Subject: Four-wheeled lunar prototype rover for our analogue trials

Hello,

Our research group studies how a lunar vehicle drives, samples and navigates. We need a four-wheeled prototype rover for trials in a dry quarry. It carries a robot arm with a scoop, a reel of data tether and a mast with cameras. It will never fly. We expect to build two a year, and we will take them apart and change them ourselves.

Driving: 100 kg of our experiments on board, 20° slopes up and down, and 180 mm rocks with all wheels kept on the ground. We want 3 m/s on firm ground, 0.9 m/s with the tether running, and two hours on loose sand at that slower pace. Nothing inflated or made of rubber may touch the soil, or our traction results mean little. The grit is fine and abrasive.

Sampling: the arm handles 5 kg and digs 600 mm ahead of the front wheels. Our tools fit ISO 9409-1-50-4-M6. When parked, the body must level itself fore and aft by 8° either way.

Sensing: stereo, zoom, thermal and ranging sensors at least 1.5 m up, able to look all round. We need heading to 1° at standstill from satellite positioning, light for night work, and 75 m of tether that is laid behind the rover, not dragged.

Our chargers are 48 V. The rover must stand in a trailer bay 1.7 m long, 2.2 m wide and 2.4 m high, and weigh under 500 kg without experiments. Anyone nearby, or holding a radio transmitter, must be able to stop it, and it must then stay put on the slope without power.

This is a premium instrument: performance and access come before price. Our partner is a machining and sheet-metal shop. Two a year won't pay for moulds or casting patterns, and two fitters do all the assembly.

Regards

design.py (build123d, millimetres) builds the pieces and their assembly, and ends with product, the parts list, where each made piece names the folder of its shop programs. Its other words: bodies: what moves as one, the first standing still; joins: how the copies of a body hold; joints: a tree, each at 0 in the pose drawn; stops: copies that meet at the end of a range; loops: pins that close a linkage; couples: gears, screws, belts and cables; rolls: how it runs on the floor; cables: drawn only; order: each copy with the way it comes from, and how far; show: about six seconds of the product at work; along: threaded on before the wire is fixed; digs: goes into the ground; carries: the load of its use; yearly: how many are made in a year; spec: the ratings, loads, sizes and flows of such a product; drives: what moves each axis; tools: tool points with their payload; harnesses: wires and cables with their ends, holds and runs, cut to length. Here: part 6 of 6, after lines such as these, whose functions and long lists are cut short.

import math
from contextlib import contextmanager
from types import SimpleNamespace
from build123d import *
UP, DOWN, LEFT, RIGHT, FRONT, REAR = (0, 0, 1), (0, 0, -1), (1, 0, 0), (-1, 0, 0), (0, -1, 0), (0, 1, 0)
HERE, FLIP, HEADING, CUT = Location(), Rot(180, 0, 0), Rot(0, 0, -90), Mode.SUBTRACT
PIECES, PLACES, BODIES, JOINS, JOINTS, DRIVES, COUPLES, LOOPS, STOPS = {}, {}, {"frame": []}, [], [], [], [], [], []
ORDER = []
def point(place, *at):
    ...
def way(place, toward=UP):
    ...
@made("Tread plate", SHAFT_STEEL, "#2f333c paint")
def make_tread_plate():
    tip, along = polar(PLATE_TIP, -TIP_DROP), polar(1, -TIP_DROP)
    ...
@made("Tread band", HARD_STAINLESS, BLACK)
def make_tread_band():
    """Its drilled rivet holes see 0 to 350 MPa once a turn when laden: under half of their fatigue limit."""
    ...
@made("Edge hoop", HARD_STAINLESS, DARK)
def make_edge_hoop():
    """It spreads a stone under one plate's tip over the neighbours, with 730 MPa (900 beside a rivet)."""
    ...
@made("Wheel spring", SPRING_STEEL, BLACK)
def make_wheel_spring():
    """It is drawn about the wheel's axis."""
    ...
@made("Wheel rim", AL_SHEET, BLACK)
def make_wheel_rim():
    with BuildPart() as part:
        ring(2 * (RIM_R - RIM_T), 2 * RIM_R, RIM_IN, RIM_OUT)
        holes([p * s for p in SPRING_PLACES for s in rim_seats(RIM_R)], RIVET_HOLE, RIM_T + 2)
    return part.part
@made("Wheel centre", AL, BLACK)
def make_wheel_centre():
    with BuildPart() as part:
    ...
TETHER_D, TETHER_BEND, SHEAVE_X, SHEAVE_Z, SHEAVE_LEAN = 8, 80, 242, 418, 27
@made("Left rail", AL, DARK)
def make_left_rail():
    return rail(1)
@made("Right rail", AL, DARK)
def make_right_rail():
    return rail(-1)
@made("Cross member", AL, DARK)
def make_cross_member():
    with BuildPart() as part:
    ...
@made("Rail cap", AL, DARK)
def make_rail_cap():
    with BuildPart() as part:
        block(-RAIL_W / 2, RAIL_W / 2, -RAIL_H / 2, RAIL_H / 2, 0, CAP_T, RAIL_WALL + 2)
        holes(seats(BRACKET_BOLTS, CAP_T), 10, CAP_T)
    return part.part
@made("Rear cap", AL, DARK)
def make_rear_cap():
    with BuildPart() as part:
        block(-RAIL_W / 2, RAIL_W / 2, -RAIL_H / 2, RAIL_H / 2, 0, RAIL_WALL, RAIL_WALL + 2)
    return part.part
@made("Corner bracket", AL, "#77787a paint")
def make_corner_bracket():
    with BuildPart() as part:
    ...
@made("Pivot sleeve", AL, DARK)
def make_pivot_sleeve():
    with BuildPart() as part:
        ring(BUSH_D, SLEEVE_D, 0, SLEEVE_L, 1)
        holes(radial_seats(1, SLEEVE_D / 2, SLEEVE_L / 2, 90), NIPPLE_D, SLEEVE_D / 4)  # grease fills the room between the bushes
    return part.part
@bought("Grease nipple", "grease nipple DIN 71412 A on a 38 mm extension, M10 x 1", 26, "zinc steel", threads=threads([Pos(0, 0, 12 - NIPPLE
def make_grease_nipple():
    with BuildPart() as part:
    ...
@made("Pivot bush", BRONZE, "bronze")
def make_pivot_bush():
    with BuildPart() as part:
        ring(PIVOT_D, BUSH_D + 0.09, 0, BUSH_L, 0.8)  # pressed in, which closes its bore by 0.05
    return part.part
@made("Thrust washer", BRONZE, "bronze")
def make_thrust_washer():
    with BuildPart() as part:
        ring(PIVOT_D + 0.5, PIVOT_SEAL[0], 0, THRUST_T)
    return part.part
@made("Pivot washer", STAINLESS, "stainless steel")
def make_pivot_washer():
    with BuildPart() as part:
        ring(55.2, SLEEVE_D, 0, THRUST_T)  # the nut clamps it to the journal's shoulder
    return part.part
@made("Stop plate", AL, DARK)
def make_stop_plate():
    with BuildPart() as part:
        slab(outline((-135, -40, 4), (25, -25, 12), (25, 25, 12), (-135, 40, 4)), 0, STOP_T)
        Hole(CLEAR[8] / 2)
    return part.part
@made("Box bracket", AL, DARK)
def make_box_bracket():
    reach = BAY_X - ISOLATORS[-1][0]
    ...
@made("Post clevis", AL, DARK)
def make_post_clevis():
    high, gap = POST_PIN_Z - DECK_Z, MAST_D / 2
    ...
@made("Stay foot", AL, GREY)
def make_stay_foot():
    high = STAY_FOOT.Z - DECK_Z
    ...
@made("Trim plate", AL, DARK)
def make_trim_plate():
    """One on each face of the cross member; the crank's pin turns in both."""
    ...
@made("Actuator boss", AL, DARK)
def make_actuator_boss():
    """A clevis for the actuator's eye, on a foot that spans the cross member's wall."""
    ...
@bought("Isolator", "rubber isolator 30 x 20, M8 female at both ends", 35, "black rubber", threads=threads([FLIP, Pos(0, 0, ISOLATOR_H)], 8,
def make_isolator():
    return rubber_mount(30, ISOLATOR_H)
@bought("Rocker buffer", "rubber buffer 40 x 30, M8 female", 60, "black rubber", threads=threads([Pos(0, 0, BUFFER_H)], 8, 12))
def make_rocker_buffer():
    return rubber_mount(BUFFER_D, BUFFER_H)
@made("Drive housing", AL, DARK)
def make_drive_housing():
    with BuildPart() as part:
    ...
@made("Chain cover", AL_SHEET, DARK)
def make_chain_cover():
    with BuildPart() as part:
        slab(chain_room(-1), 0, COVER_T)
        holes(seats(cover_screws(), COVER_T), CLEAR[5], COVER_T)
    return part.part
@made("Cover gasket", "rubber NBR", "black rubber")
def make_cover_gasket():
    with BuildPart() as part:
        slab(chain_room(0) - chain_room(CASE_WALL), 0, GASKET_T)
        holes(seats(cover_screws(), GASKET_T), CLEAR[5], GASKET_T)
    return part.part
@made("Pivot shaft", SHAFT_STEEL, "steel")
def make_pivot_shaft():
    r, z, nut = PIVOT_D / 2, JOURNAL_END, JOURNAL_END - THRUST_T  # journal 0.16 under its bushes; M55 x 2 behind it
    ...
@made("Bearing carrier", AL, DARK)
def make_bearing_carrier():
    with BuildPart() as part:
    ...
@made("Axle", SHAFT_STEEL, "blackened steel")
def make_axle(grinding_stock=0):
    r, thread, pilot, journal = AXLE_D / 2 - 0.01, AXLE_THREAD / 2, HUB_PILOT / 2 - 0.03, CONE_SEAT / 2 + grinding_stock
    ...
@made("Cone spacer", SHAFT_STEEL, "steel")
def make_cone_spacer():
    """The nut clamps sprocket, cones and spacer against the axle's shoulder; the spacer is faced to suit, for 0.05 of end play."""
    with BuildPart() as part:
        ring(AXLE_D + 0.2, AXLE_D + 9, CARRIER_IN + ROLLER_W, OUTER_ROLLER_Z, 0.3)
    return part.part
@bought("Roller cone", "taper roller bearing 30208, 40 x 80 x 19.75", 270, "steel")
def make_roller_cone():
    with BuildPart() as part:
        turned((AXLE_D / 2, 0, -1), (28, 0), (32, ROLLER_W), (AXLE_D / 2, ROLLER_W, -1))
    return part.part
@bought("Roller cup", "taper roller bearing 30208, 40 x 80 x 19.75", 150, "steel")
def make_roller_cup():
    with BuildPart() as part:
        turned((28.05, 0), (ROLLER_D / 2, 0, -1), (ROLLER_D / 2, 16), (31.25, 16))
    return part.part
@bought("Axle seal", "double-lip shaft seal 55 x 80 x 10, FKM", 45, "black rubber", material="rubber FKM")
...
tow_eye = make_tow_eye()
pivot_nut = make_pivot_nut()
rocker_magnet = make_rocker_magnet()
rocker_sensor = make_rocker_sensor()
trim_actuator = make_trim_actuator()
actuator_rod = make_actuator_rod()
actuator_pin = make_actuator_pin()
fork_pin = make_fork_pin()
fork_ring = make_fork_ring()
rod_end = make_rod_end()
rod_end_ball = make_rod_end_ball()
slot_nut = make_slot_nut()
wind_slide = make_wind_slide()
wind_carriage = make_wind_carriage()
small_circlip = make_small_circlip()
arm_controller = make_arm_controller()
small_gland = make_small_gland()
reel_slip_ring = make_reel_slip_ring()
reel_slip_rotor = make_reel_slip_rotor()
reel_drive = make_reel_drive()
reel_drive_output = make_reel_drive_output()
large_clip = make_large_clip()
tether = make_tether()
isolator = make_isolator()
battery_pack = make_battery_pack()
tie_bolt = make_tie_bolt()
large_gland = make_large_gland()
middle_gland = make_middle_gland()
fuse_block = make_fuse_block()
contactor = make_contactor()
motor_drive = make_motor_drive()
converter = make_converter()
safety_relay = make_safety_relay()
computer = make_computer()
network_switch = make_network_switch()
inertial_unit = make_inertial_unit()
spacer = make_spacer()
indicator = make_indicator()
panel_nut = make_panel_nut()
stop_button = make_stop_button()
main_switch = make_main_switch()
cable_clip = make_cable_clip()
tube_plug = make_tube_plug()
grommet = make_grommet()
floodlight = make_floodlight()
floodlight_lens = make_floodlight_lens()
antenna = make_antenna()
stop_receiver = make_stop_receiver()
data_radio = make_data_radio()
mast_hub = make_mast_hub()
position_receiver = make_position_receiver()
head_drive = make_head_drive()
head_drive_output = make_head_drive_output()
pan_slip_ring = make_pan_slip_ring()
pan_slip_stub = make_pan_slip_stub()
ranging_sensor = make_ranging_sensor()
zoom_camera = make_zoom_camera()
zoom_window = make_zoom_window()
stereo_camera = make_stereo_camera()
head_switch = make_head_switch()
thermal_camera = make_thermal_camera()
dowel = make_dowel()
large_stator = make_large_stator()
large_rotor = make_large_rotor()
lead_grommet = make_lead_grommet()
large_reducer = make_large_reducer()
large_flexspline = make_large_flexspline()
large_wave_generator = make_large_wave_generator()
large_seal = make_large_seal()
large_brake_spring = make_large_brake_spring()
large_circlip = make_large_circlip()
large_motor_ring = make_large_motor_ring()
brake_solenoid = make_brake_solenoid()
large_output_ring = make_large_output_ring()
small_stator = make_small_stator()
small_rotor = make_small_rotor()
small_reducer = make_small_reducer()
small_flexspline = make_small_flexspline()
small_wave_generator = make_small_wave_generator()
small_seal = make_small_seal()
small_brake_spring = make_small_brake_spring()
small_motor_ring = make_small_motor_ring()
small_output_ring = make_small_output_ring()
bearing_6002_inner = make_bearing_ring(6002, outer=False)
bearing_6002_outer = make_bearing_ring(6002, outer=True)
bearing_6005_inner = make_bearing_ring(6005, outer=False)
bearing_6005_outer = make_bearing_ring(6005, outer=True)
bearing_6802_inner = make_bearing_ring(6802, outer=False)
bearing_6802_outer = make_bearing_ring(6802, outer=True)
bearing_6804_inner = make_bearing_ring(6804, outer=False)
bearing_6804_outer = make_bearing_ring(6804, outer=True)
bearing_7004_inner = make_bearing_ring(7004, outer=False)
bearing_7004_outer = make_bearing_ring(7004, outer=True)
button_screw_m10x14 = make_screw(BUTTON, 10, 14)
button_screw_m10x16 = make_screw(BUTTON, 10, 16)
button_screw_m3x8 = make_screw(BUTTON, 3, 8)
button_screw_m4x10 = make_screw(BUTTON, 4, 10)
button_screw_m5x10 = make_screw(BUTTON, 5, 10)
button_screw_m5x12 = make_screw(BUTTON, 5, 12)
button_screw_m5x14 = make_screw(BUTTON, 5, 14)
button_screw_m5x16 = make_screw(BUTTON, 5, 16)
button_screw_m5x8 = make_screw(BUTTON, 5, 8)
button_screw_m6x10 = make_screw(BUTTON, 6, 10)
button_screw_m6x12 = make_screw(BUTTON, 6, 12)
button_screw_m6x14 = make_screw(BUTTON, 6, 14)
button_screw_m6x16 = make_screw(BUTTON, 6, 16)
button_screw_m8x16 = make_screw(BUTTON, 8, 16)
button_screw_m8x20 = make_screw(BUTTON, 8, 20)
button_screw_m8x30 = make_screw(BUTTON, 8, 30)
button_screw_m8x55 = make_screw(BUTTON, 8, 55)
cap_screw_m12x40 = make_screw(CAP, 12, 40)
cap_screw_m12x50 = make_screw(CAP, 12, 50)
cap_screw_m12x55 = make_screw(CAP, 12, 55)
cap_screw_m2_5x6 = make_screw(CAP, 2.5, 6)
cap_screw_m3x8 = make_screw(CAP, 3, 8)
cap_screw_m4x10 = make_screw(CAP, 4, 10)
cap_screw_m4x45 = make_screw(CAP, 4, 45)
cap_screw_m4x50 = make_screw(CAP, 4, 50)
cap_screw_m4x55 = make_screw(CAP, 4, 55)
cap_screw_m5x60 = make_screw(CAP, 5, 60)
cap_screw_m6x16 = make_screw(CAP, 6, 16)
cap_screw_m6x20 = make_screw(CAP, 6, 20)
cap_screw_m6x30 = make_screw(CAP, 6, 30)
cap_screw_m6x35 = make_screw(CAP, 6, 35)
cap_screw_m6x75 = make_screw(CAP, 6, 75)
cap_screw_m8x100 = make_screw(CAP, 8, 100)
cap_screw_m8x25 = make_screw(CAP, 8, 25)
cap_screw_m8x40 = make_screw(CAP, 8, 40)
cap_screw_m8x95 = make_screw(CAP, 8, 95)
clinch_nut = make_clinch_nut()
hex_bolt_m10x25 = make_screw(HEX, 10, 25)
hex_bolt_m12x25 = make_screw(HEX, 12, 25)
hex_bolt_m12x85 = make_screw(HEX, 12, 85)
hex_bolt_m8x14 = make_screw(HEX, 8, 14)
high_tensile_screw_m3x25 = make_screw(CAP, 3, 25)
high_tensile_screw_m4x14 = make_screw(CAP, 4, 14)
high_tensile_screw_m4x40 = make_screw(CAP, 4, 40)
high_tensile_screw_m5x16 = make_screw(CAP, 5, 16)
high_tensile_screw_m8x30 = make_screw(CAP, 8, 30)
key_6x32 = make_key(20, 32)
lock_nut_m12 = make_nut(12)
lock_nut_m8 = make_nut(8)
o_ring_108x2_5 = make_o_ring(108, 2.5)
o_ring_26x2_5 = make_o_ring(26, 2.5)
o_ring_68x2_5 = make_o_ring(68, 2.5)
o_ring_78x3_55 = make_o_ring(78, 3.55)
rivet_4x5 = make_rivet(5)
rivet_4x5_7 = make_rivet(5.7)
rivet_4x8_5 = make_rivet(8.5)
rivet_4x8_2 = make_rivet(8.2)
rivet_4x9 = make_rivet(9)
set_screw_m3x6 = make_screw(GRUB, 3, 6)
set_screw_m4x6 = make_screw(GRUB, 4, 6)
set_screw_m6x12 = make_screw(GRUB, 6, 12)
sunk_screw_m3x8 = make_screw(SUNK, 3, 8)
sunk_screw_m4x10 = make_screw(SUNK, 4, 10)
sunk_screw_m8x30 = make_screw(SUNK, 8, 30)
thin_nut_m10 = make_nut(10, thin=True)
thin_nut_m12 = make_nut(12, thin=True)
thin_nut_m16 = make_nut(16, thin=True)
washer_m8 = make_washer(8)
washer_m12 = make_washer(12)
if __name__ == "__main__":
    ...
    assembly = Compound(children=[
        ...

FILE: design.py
        *[HEADING * place * front_sill for place in PLACES["Front sill"]],  # Front sill
        *[HEADING * place * middle_sill for place in PLACES["Middle sill"]],  # Middle sill
        *[HEADING * place * rear_sill for place in PLACES["Rear sill"]],  # Rear sill
        *[HEADING * place * pedestal_leg for place in PLACES["Pedestal leg"]],  # Pedestal leg
        *[HEADING * place * stand_post for place in PLACES["Stand post"]],  # Stand post
        *[HEADING * place * pedestal_brace for place in PLACES["Pedestal brace"]],  # Pedestal brace
        *[HEADING * place * reel_stand for place in PLACES["Reel stand"]],  # Reel stand
        *[HEADING * place * bearer for place in PLACES["Bearer"]],  # Bearer
        *[HEADING * place * tray_shim for place in PLACES["Tray shim"]],  # Tray shim
        *[HEADING * place * stand_tie for place in PLACES["Stand tie"]],  # Stand tie
        *[HEADING * place * sheave_bracket for place in PLACES["Sheave bracket"]],  # Sheave bracket
        *[HEADING * place * sheave_pin for place in PLACES["Sheave pin"]],  # Sheave pin
        *[HEADING * place * sheave_guard for place in PLACES["Sheave guard"]],  # Sheave guard
        *[HEADING * place * sheave for place in PLACES["Sheave"]],  # Sheave
        *[HEADING * place * sheave_circlip for place in PLACES["Sheave circlip"]],  # Sheave circlip
        *[HEADING * place * fairlead for place in PLACES["Fairlead"]],  # Fairlead
        *[HEADING * place * corner_bracket for place in PLACES["Corner bracket"]],  # Corner bracket
        *[HEADING * place * plug_gasket for place in PLACES["Plug gasket"]],  # Plug gasket
        *[HEADING * place * pedestal_plate for place in PLACES["Pedestal plate"]],  # Pedestal plate
        *[HEADING * place * reel_quill for place in PLACES["Reel quill"]],  # Reel quill
        *[HEADING * place * reel_shaft for place in PLACES["Reel shaft"]],  # Reel shaft
        *[HEADING * place * reel_drum for place in PLACES["Reel drum"]],  # Reel drum
        *[HEADING * place * reel_flange for place in PLACES["Reel flange"]],  # Reel flange
        *[HEADING * place * reel_plate for place in PLACES["Reel plate"]],  # Reel plate
        *[HEADING * place * reel_hub for place in PLACES["Reel hub"]],  # Reel hub
        *[HEADING * place * upright for place in PLACES["Upright"]],  # Upright
        *[HEADING * place * top_rail for place in PLACES["Top rail"]],  # Top rail
        *[HEADING * place * tether_guide for place in PLACES["Tether guide"]],  # Tether guide
        *[HEADING * place * wheel_rim for place in PLACES["Wheel rim"]],  # Wheel rim
        *[HEADING * place * wheel_centre for place in PLACES["Wheel centre"]],  # Wheel centre
        *[HEADING * place * wheel_spring for place in PLACES["Wheel spring"]],  # Wheel spring
        *[HEADING * place * tread_band for place in PLACES["Tread band"]],  # Tread band
        *[HEADING * place * edge_hoop for place in PLACES["Edge hoop"]],  # Edge hoop
        *[HEADING * place * tread_plate for place in PLACES["Tread plate"]],  # Tread plate
        *[HEADING * place * battery_tray for place in PLACES["Battery tray"]],  # Battery tray
        *[HEADING * place * battery_stop for place in PLACES["Battery stop"]],  # Battery stop
        *[HEADING * place * battery_pad for place in PLACES["Battery pad"]],  # Battery pad
        *[HEADING * place * battery_strap for place in PLACES["Battery strap"]],  # Battery strap
        *[HEADING * place * heat_plate for place in PLACES["Heat plate"]],  # Heat plate
        *[HEADING * place * vehicle_board for place in PLACES["Vehicle board"]],  # Vehicle board
        *[HEADING * place * foot_gasket for place in PLACES["Foot gasket"]],  # Foot gasket
        *[HEADING * place * gap_washer for place in PLACES["Gap washer"]],  # Gap washer
        *[HEADING * place * box_left_side for place in PLACES["Box left side"]],  # Box left side
        *[HEADING * place * box_front for place in PLACES["Box front"]],  # Box front
        *[HEADING * place * box_rear for place in PLACES["Box rear"]],  # Box rear
        *[HEADING * place * lacing_bar for place in PLACES["Lacing bar"]],  # Lacing bar
        *[HEADING * place * box_right_side for place in PLACES["Box right side"]],  # Box right side
        *[HEADING * place * control_panel for place in PLACES["Control panel"]],  # Control panel
        *[HEADING * place * box_angle for place in PLACES["Box angle"]],  # Box angle
        *[HEADING * place * brow_plate for place in PLACES["Brow plate"]],  # Brow plate
        *[HEADING * place * brow_strip for place in PLACES["Brow strip"]],  # Brow strip
        *[HEADING * place * lid_gasket for place in PLACES["Lid gasket"]],  # Lid gasket
        *[HEADING * place * box_lid for place in PLACES["Box lid"]],  # Box lid
        *[HEADING * place * crossbar for place in PLACES["Crossbar"]],  # Crossbar
        *[HEADING * place * mast_post for place in PLACES["Mast post"]],  # Mast post
        *[HEADING * place * post_plug for place in PLACES["Post plug"]],  # Post plug
        *[HEADING * place * knee for place in PLACES["Knee"]],  # Knee
        *[HEADING * place * stay_lug for place in PLACES["Stay lug"]],  # Stay lug
        *[HEADING * place * stay_tube for place in PLACES["Stay tube"]],  # Stay tube
        *[HEADING * place * stay_rod for place in PLACES["Stay rod"]],  # Stay rod
        *[HEADING * place * stay_plug for place in PLACES["Stay plug"]],  # Stay plug
        *[HEADING * place * lamp_clamp for place in PLACES["Lamp clamp"]],  # Lamp clamp
        *[HEADING * place * clamp_cap for place in PLACES["Clamp cap"]],  # Clamp cap
        *[HEADING * place * clamp_base for place in PLACES["Clamp base"]],  # Clamp base
        *[HEADING * place * long_stalk for place in PLACES["Long stalk"]],  # Long stalk
        *[HEADING * place * stalk_collar for place in PLACES["Stalk collar"]],  # Stalk collar
        *[HEADING * place * end_bracket for place in PLACES["End bracket"]],  # End bracket
        *[HEADING * place * upper_radio_plate for place in PLACES["Upper radio plate"]],  # Upper radio plate
        *[HEADING * place * lower_radio_plate for place in PLACES["Lower radio plate"]],  # Lower radio plate
        *[HEADING * place * saddle for place in PLACES["Saddle"]],  # Saddle
        *[HEADING * place * head_spindle for place in PLACES["Head spindle"]],  # Head spindle
        *[HEADING * place * turret for place in PLACES["Turret"]],  # Turret
        *[HEADING * place * head_bracket for place in PLACES["Head bracket"]],  # Head bracket
        *[HEADING * place * thermal_yoke for place in PLACES["Thermal yoke"]],  # Thermal yoke
        *[HEADING * place * turret_cover for place in PLACES["Turret cover"]],  # Turret cover
        *[HEADING * place * arm_foot for place in PLACES["Arm foot"]],  # Arm foot
        *[HEADING * place * upper_arm_tube for place in PLACES["Upper arm tube"]],  # Upper arm tube
        *[HEADING * place * seam_ring for place in PLACES["Seam ring"]],  # Seam ring
        *[HEADING * place * limb_housing for place in PLACES["Limb housing"]],  # Limb housing
        *[HEADING * place * large_rotor_shaft for place in PLACES["Large rotor shaft"]],  # Large rotor shaft
        *[HEADING * place * large_shield for place in PLACES["Large shield"]],  # Large shield
        *[HEADING * place * large_flange for place in PLACES["Large flange"]],  # Large flange
        *[HEADING * place * large_wire_tube for place in PLACES["Large wire tube"]],  # Large wire tube
        *[HEADING * place * large_brake_collar for place in PLACES["Large brake collar"]],  # Large brake collar
        *[HEADING * place * large_brake_star for place in PLACES["Large brake star"]],  # Large brake star
        *[HEADING * place * large_brake_washer for place in PLACES["Large brake washer"]],  # Large brake washer
        *[HEADING * place * large_board for place in PLACES["Large board"]],  # Large board
        *[HEADING * place * large_cap_gasket for place in PLACES["Large cap gasket"]],  # Large cap gasket
        *[HEADING * place * base_housing for place in PLACES["Base housing"]],  # Base housing
        *[HEADING * place * forearm_tube for place in PLACES["Forearm tube"]],  # Forearm tube
        *[HEADING * place * elbow for place in PLACES["Elbow"]],  # Elbow
        *[HEADING * place * wrist_housing for place in PLACES["Wrist housing"]],  # Wrist housing
        *[HEADING * place * small_rotor_shaft for place in PLACES["Small rotor shaft"]],  # Small rotor shaft
        *[HEADING * place * small_shield for place in PLACES["Small shield"]],  # Small shield
        *[HEADING * place * small_flange for place in PLACES["Small flange"]],  # Small flange
        *[HEADING * place * small_wire_tube for place in PLACES["Small wire tube"]],  # Small wire tube
        *[HEADING * place * small_brake_collar for place in PLACES["Small brake collar"]],  # Small brake collar
        *[HEADING * place * small_brake_star for place in PLACES["Small brake star"]],  # Small brake star
        *[HEADING * place * small_brake_washer for place in PLACES["Small brake washer"]],  # Small brake washer
        *[HEADING * place * small_board for place in PLACES["Small board"]],  # Small board
        *[HEADING * place * small_cap_gasket for place in PLACES["Small cap gasket"]],  # Small cap gasket
        *[HEADING * place * tool_flange for place in PLACES["Tool flange"]],  # Tool flange
        *[HEADING * place * scoop_back for place in PLACES["Scoop back"]],  # Scoop back
        *[HEADING * place * scoop for place in PLACES["Scoop"]],  # Scoop
        *[HEADING * place * small_cap for place in PLACES["Small cap"]],  # Small cap
        *[HEADING * place * large_cap for place in PLACES["Large cap"]],  # Large cap
        *[HEADING * place * grease_nipple for place in PLACES["Grease nipple"]],  # Grease nipple
        *[HEADING * place * rocker_buffer for place in PLACES["Rocker buffer"]],  # Rocker buffer
        *[HEADING * place * gearbox for place in PLACES["Gearbox"]],  # Gearbox
        *[HEADING * place * gearbox_output for place in PLACES["Gearbox output"]],  # Gearbox output
        *[HEADING * place * gearbox_input for place in PLACES["Gearbox input"]],  # Gearbox input
        *[HEADING * place * drive_motor for place in PLACES["Drive motor"]],  # Drive motor
        *[HEADING * place * drive_rotor for place in PLACES["Drive rotor"]],  # Drive rotor
        *[HEADING * place * drive_brake for place in PLACES["Drive brake"]],  # Drive brake
        *[HEADING * place * drive_encoder for place in PLACES["Drive encoder"]],  # Drive encoder
        *[HEADING * place * motor_cover for place in PLACES["Motor cover"]],  # Motor cover
        *[HEADING * place * drive_sprocket for place in PLACES["Drive sprocket"]],  # Drive sprocket
        *[HEADING * place * roller_cup for place in PLACES["Roller cup"]],  # Roller cup
        *[HEADING * place * roller_cone for place in PLACES["Roller cone"]],  # Roller cone
        *[HEADING * place * axle_seal for place in PLACES["Axle seal"]],  # Axle seal
        *[HEADING * place * wheel_sprocket for place in PLACES["Wheel sprocket"]],  # Wheel sprocket
        *[HEADING * place * axle_nut for place in PLACES["Axle nut"]],  # Axle nut
        *[HEADING * place * chain for place in PLACES["Chain"]],  # Chain
        *[HEADING * place * oil_plug for place in PLACES["Oil plug"]],  # Oil plug
        *[HEADING * place * breather for place in PLACES["Breather"]],  # Breather
        *[HEADING * place * tow_eye for place in PLACES["Tow eye"]],  # Tow eye
        *[HEADING * place * pivot_nut for place in PLACES["Pivot nut"]],  # Pivot nut
        *[HEADING * place * rocker_magnet for place in PLACES["Rocker magnet"]],  # Rocker magnet
        *[HEADING * place * rocker_sensor for place in PLACES["Rocker sensor"]],  # Rocker sensor
        *[HEADING * place * trim_actuator for place in PLACES["Trim actuator"]],  # Trim actuator
        *[HEADING * place * actuator_rod for place in PLACES["Actuator rod"]],  # Actuator rod
        *[HEADING * place * actuator_pin for place in PLACES["Actuator pin"]],  # Actuator pin
        *[HEADING * place * fork_pin for place in PLACES["Fork pin"]],  # Fork pin
        *[HEADING * place * fork_ring for place in PLACES["Fork ring"]],  # Fork ring
        *[HEADING * place * rod_end for place in PLACES["Rod end"]],  # Rod end
        *[HEADING * place * rod_end_ball for place in PLACES["Rod end ball"]],  # Rod end ball
        *[HEADING * place * slot_nut for place in PLACES["Slot nut"]],  # Slot nut
        *[HEADING * place * wind_slide for place in PLACES["Wind slide"]],  # Wind slide
        *[HEADING * place * wind_carriage for place in PLACES["Wind carriage"]],  # Wind carriage
        *[HEADING * place * small_circlip for place in PLACES["Small circlip"]],  # Small circlip
        *[HEADING * place * arm_controller for place in PLACES["Arm controller"]],  # Arm controller
        *[HEADING * place * small_gland for place in PLACES["Small gland"]],  # Small gland
        *[HEADING * place * reel_slip_ring for place in PLACES["Reel slip ring"]],  # Reel slip ring
        *[HEADING * place * reel_slip_rotor for place in PLACES["Reel slip rotor"]],  # Reel slip rotor
        *[HEADING * place * reel_drive for place in PLACES["Reel drive"]],  # Reel drive
        *[HEADING * place * reel_drive_output for place in PLACES["Reel drive output"]],  # Reel drive output
        *[HEADING * place * large_clip for place in PLACES["Large clip"]],  # Large clip
        *[HEADING * place * tether for place in PLACES["Tether"]],  # Tether
        *[HEADING * place * isolator for place in PLACES["Isolator"]],  # Isolator
        *[HEADING * place * battery_pack for place in PLACES["Battery pack"]],  # Battery pack
        *[HEADING * place * tie_bolt for place in PLACES["Tie bolt"]],  # Tie bolt
        *[HEADING * place * large_gland for place in PLACES["Large gland"]],  # Large gland
        *[HEADING * place * middle_gland for place in PLACES["Middle gland"]],  # Middle gland

        *[HEADING * place * fuse_block for place in PLACES["Fuse block"]],  # Fuse block
        *[HEADING * place * contactor for place in PLACES["Contactor"]],  # Contactor
        *[HEADING * place * motor_drive for place in PLACES["Motor drive"]],  # Motor drive
        *[HEADING * place * converter for place in PLACES["Converter"]],  # Converter
        *[HEADING * place * safety_relay for place in PLACES["Safety relay"]],  # Safety relay
        *[HEADING * place * computer for place in PLACES["Computer"]],  # Computer
        *[HEADING * place * network_switch for place in PLACES["Network switch"]],  # Network switch
        *[HEADING * place * inertial_unit for place in PLACES["Inertial unit"]],  # Inertial unit
        *[HEADING * place * spacer for place in PLACES["Spacer"]],  # Spacer
        *[HEADING * place * indicator for place in PLACES["Indicator"]],  # Indicator
        *[HEADING * place * panel_nut for place in PLACES["Panel nut"]],  # Panel nut
        *[HEADING * place * stop_button for place in PLACES["Stop button"]],  # Stop button
        *[HEADING * place * main_switch for place in PLACES["Main switch"]],  # Main switch
        *[HEADING * place * cable_clip for place in PLACES["Cable clip"]],  # Cable clip
        *[HEADING * place * tube_plug for place in PLACES["Tube plug"]],  # Tube plug
        *[HEADING * place * grommet for place in PLACES["Grommet"]],  # Grommet
        *[HEADING * place * floodlight for place in PLACES["Floodlight"]],  # Floodlight
        *[HEADING * place * floodlight_lens for place in PLACES["Floodlight lens"]],  # Floodlight lens
        *[HEADING * place * antenna for place in PLACES["Antenna"]],  # Antenna
        *[HEADING * place * stop_receiver for place in PLACES["Stop receiver"]],  # Stop receiver
        *[HEADING * place * data_radio for place in PLACES["Data radio"]],  # Data radio
        *[HEADING * place * mast_hub for place in PLACES["Mast hub"]],  # Mast hub
        *[HEADING * place * position_receiver for place in PLACES["Position receiver"]],  # Position receiver
        *[HEADING * place * head_drive for place in PLACES["Head drive"]],  # Head drive
        *[HEADING * place * head_drive_output for place in PLACES["Head drive output"]],  # Head drive output
        *[HEADING * place * pan_slip_ring for place in PLACES["Pan slip ring"]],  # Pan slip ring
        *[HEADING * place * pan_slip_stub for place in PLACES["Pan slip stub"]],  # Pan slip stub
        *[HEADING * place * ranging_sensor for place in PLACES["Ranging sensor"]],  # Ranging sensor
        *[HEADING * place * zoom_camera for place in PLACES["Zoom camera"]],  # Zoom camera
        *[HEADING * place * zoom_window for place in PLACES["Zoom window"]],  # Zoom window
        *[HEADING * place * stereo_camera for place in PLACES["Stereo camera"]],  # Stereo camera
        *[HEADING * place * head_switch for place in PLACES["Head switch"]],  # Head switch
        *[HEADING * place * thermal_camera for place in PLACES["Thermal camera"]],  # Thermal camera
        *[HEADING * place * dowel for place in PLACES["Dowel"]],  # Dowel
        *[HEADING * place * large_stator for place in PLACES["Large stator"]],  # Large stator
        *[HEADING * place * large_rotor for place in PLACES["Large rotor"]],  # Large rotor
        *[HEADING * place * lead_grommet for place in PLACES["Lead grommet"]],  # Lead grommet
        *[HEADING * place * large_reducer for place in PLACES["Large reducer"]],  # Large reducer
        *[HEADING * place * large_flexspline for place in PLACES["Large flexspline"]],  # Large flexspline
        *[HEADING * place * large_wave_generator for place in PLACES["Large wave generator"]],  # Large wave generator
        *[HEADING * place * large_seal for place in PLACES["Large seal"]],  # Large seal
        *[HEADING * place * large_brake_spring for place in PLACES["Large brake spring"]],  # Large brake spring
        *[HEADING * place * large_circlip for place in PLACES["Large circlip"]],  # Large circlip
        *[HEADING * place * large_motor_ring for place in PLACES["Large motor ring"]],  # Large motor ring
        *[HEADING * place * brake_solenoid for place in PLACES["Brake solenoid"]],  # Brake solenoid
        *[HEADING * place * large_output_ring for place in PLACES["Large output ring"]],  # Large output ring
        *[HEADING * place * small_stator for place in PLACES["Small stator"]],  # Small stator
        *[HEADING * place * small_rotor for place in PLACES["Small rotor"]],  # Small rotor
        *[HEADING * place * small_reducer for place in PLACES["Small reducer"]],  # Small reducer
        *[HEADING * place * small_flexspline for place in PLACES["Small flexspline"]],  # Small flexspline
        *[HEADING * place * small_wave_generator for place in PLACES["Small wave generator"]],  # Small wave generator
        *[HEADING * place * small_seal for place in PLACES["Small seal"]],  # Small seal
        *[HEADING * place * small_brake_spring for place in PLACES["Small brake spring"]],  # Small brake spring
        *[HEADING * place * small_motor_ring for place in PLACES["Small motor ring"]],  # Small motor ring
        *[HEADING * place * small_output_ring for place in PLACES["Small output ring"]],  # Small output ring
        *[HEADING * place * bearing_6002_inner for place in PLACES["Bearing 6002 inner"]],  # Bearing 6002 inner
        *[HEADING * place * bearing_6002_outer for place in PLACES["Bearing 6002 outer"]],  # Bearing 6002 outer
        *[HEADING * place * bearing_6005_inner for place in PLACES["Bearing 6005 inner"]],  # Bearing 6005 inner
        *[HEADING * place * bearing_6005_outer for place in PLACES["Bearing 6005 outer"]],  # Bearing 6005 outer
        *[HEADING * place * bearing_6802_inner for place in PLACES["Bearing 6802 inner"]],  # Bearing 6802 inner
        *[HEADING * place * bearing_6802_outer for place in PLACES["Bearing 6802 outer"]],  # Bearing 6802 outer
        *[HEADING * place * bearing_6804_inner for place in PLACES["Bearing 6804 inner"]],  # Bearing 6804 inner
        *[HEADING * place * bearing_6804_outer for place in PLACES["Bearing 6804 outer"]],  # Bearing 6804 outer
        *[HEADING * place * bearing_7004_inner for place in PLACES["Bearing 7004 inner"]],  # Bearing 7004 inner
        *[HEADING * place * bearing_7004_outer for place in PLACES["Bearing 7004 outer"]],  # Bearing 7004 outer
        *[HEADING * place * button_screw_m10x14 for place in PLACES["Button screw M10x14"]],  # Button screw M10x14
        *[HEADING * place * button_screw_m10x16 for place in PLACES["Button screw M10x16"]],  # Button screw M10x16
        *[HEADING * place * button_screw_m3x8 for place in PLACES["Button screw M3x8"]],  # Button screw M3x8
        *[HEADING * place * button_screw_m4x10 for place in PLACES["Button screw M4x10"]],  # Button screw M4x10
        *[HEADING * place * button_screw_m5x10 for place in PLACES["Button screw M5x10"]],  # Button screw M5x10
        *[HEADING * place * button_screw_m5x12 for place in PLACES["Button screw M5x12"]],  # Button screw M5x12
        *[HEADING * place * button_screw_m5x14 for place in PLACES["Button screw M5x14"]],  # Button screw M5x14
        *[HEADING * place * button_screw_m5x16 for place in PLACES["Button screw M5x16"]],  # Button screw M5x16
        *[HEADING * place * button_screw_m5x8 for place in PLACES["Button screw M5x8"]],  # Button screw M5x8
        *[HEADING * place * button_screw_m6x10 for place in PLACES["Button screw M6x10"]],  # Button screw M6x10
        *[HEADING * place * button_screw_m6x12 for place in PLACES["Button screw M6x12"]],  # Button screw M6x12
        *[HEADING * place * button_screw_m6x14 for place in PLACES["Button screw M6x14"]],  # Button screw M6x14
        *[HEADING * place * button_screw_m6x16 for place in PLACES["Button screw M6x16"]],  # Button screw M6x16
        *[HEADING * place * button_screw_m8x16 for place in PLACES["Button screw M8x16"]],  # Button screw M8x16
        *[HEADING * place * button_screw_m8x20 for place in PLACES["Button screw M8x20"]],  # Button screw M8x20
        *[HEADING * place * button_screw_m8x30 for place in PLACES["Button screw M8x30"]],  # Button screw M8x30
        *[HEADING * place * button_screw_m8x55 for place in PLACES["Button screw M8x55"]],  # Button screw M8x55
        *[HEADING * place * cap_screw_m12x40 for place in PLACES["Cap screw M12x40"]],  # Cap screw M12x40
        *[HEADING * place * cap_screw_m12x50 for place in PLACES["Cap screw M12x50"]],  # Cap screw M12x50
        *[HEADING * place * cap_screw_m12x55 for place in PLACES["Cap screw M12x55"]],  # Cap screw M12x55
        *[HEADING * place * cap_screw_m2_5x6 for place in PLACES["Cap screw M2.5x6"]],  # Cap screw M2.5x6
        *[HEADING * place * cap_screw_m3x8 for place in PLACES["Cap screw M3x8"]],  # Cap screw M3x8
        *[HEADING * place * cap_screw_m4x10 for place in PLACES["Cap screw M4x10"]],  # Cap screw M4x10
        *[HEADING * place * cap_screw_m4x45 for place in PLACES["Cap screw M4x45"]],  # Cap screw M4x45
        *[HEADING * place * cap_screw_m4x50 for place in PLACES["Cap screw M4x50"]],  # Cap screw M4x50
        *[HEADING * place * cap_screw_m4x55 for place in PLACES["Cap screw M4x55"]],  # Cap screw M4x55
        *[HEADING * place * cap_screw_m5x60 for place in PLACES["Cap screw M5x60"]],  # Cap screw M5x60
        *[HEADING * place * cap_screw_m6x16 for place in PLACES["Cap screw M6x16"]],  # Cap screw M6x16
        *[HEADING * place * cap_screw_m6x20 for place in PLACES["Cap screw M6x20"]],  # Cap screw M6x20
        *[HEADING * place * cap_screw_m6x30 for place in PLACES["Cap screw M6x30"]],  # Cap screw M6x30
        *[HEADING * place * cap_screw_m6x35 for place in PLACES["Cap screw M6x35"]],  # Cap screw M6x35
        *[HEADING * place * cap_screw_m6x75 for place in PLACES["Cap screw M6x75"]],  # Cap screw M6x75
        *[HEADING * place * cap_screw_m8x100 for place in PLACES["Cap screw M8x100"]],  # Cap screw M8x100
        *[HEADING * place * cap_screw_m8x25 for place in PLACES["Cap screw M8x25"]],  # Cap screw M8x25
        *[HEADING * place * cap_screw_m8x40 for place in PLACES["Cap screw M8x40"]],  # Cap screw M8x40
        *[HEADING * place * cap_screw_m8x95 for place in PLACES["Cap screw M8x95"]],  # Cap screw M8x95
        *[HEADING * place * clinch_nut for place in PLACES["Clinch nut"]],  # Clinch nut
        *[HEADING * place * hex_bolt_m10x25 for place in PLACES["Hex bolt M10x25"]],  # Hex bolt M10x25
        *[HEADING * place * hex_bolt_m12x25 for place in PLACES["Hex bolt M12x25"]],  # Hex bolt M12x25
        *[HEADING * place * hex_bolt_m12x85 for place in PLACES["Hex bolt M12x85"]],  # Hex bolt M12x85
        *[HEADING * place * hex_bolt_m8x14 for place in PLACES["Hex bolt M8x14"]],  # Hex bolt M8x14
        *[HEADING * place * high_tensile_screw_m3x25 for place in PLACES["High-tensile screw M3x25"]],  # High-tensile screw M3x25
        *[HEADING * place * high_tensile_screw_m4x14 for place in PLACES["High-tensile screw M4x14"]],  # High-tensile screw M4x14
        *[HEADING * place * high_tensile_screw_m4x40 for place in PLACES["High-tensile screw M4x40"]],  # High-tensile screw M4x40
        *[HEADING * place * high_tensile_screw_m5x16 for place in PLACES["High-tensile screw M5x16"]],  # High-tensile screw M5x16
        *[HEADING * place * high_tensile_screw_m8x30 for place in PLACES["High-tensile screw M8x30"]],  # High-tensile screw M8x30
        *[HEADING * place * key_6x32 for place in PLACES["Key 6x32"]],  # Key 6x32
        *[HEADING * place * lock_nut_m12 for place in PLACES["Lock nut M12"]],  # Lock nut M12
        *[HEADING * place * lock_nut_m8 for place in PLACES["Lock nut M8"]],  # Lock nut M8
        *[HEADING * place * o_ring_108x2_5 for place in PLACES["O-ring 108x2.5"]],  # O-ring 108x2.5
        *[HEADING * place * o_ring_26x2_5 for place in PLACES["O-ring 26x2.5"]],  # O-ring 26x2.5
        *[HEADING * place * o_ring_68x2_5 for place in PLACES["O-ring 68x2.5"]],  # O-ring 68x2.5
        *[HEADING * place * o_ring_78x3_55 for place in PLACES["O-ring 78x3.55"]],  # O-ring 78x3.55
        *[HEADING * place * rivet_4x5 for place in PLACES["Rivet 4x5"]],  # Rivet 4x5
        *[HEADING * place * rivet_4x5_7 for place in PLACES["Rivet 4x5.7"]],  # Rivet 4x5.7
        *[HEADING * place * rivet_4x8_5 for place in PLACES["Rivet 4x8.5"]],  # Rivet 4x8.5
        *[HEADING * place * rivet_4x8_2 for place in PLACES["Rivet 4x8.2"]],  # Rivet 4x8.2
        *[HEADING * place * rivet_4x9 for place in PLACES["Rivet 4x9"]],  # Rivet 4x9
        *[HEADING * place * set_screw_m3x6 for place in PLACES["Set screw M3x6"]],  # Set screw M3x6
        *[HEADING * place * set_screw_m4x6 for place in PLACES["Set screw M4x6"]],  # Set screw M4x6
        *[HEADING * place * set_screw_m6x12 for place in PLACES["Set screw M6x12"]],  # Set screw M6x12
        *[HEADING * place * sunk_screw_m3x8 for place in PLACES["Sunk screw M3x8"]],  # Sunk screw M3x8
        *[HEADING * place * sunk_screw_m4x10 for place in PLACES["Sunk screw M4x10"]],  # Sunk screw M4x10
        *[HEADING * place * sunk_screw_m8x30 for place in PLACES["Sunk screw M8x30"]],  # Sunk screw M8x30
        *[HEADING * place * thin_nut_m10 for place in PLACES["Thin nut M10"]],  # Thin nut M10
        *[HEADING * place * thin_nut_m12 for place in PLACES["Thin nut M12"]],  # Thin nut M12
        *[HEADING * place * thin_nut_m16 for place in PLACES["Thin nut M16"]],  # Thin nut M16
        *[HEADING * place * washer_m8 for place in PLACES["Washer M8"]],  # Washer M8
        *[HEADING * place * washer_m12 for place in PLACES["Washer M12"]],  # Washer M12
    ])

product = {
    "name": "Four-wheeled lunar prototype rover",
    "yearly": 2,
    "pieces": PIECES, "bodies": BODIES, "joins": JOINS, "joints": JOINTS, "stops": STOPS, "loops": LOOPS, "couples": COUPLES, "drives": DRIVES, "order": ORDER,
    "harnesses": HARNESSES,
    "cables": [{"d": TETHER_D, "finish": "white plastic", "through": TETHER_RUN}],  # the tether's running end, fully wound in
    "tools": [{"on": "Tool flange-1", "at": point(TOOL_FACE), "payload_kg": 5}],
    "rolls": {"along": way(HERE, FRONT), "wheels": TYRES, "driven_by": "left front wheel"},
    "carries": [{"on": list(RAILS.values()), "newtons": 1000}],  # 100 kg of payload
    "digs": ["Scoop-1"],
    "show": [
        {"light": True, "move": {"left drive shaft": 300, "right drive shaft": -300, "reel": 330, "level wind": 7, "sheave": 550, "pan": -40}, "seconds": 1.6},
        {"move": {"shoulder": -70, "pan": 0}, "seconds": 0.9},
        {"move": {"elbow": -240, "wrist 2": 30, "wrist 3": 90, "tilt": 45}, "seconds": 1.5},
        {"move": {"shoulder": -90, "wrist 1": 10}, "seconds": 0.7},
        {"move": {"wrist 1": -63}, "seconds": 0.7},
        {"move": {"base": 30, "shoulder": -65, "wrist 1": -35, "pan": 10, "tilt": 35}, "seconds": 1},
    ],
    "spec": {"grams": 400000,
             "volts": 48, "mates": [["Tool flange-1", "PCD 50"]]},
}
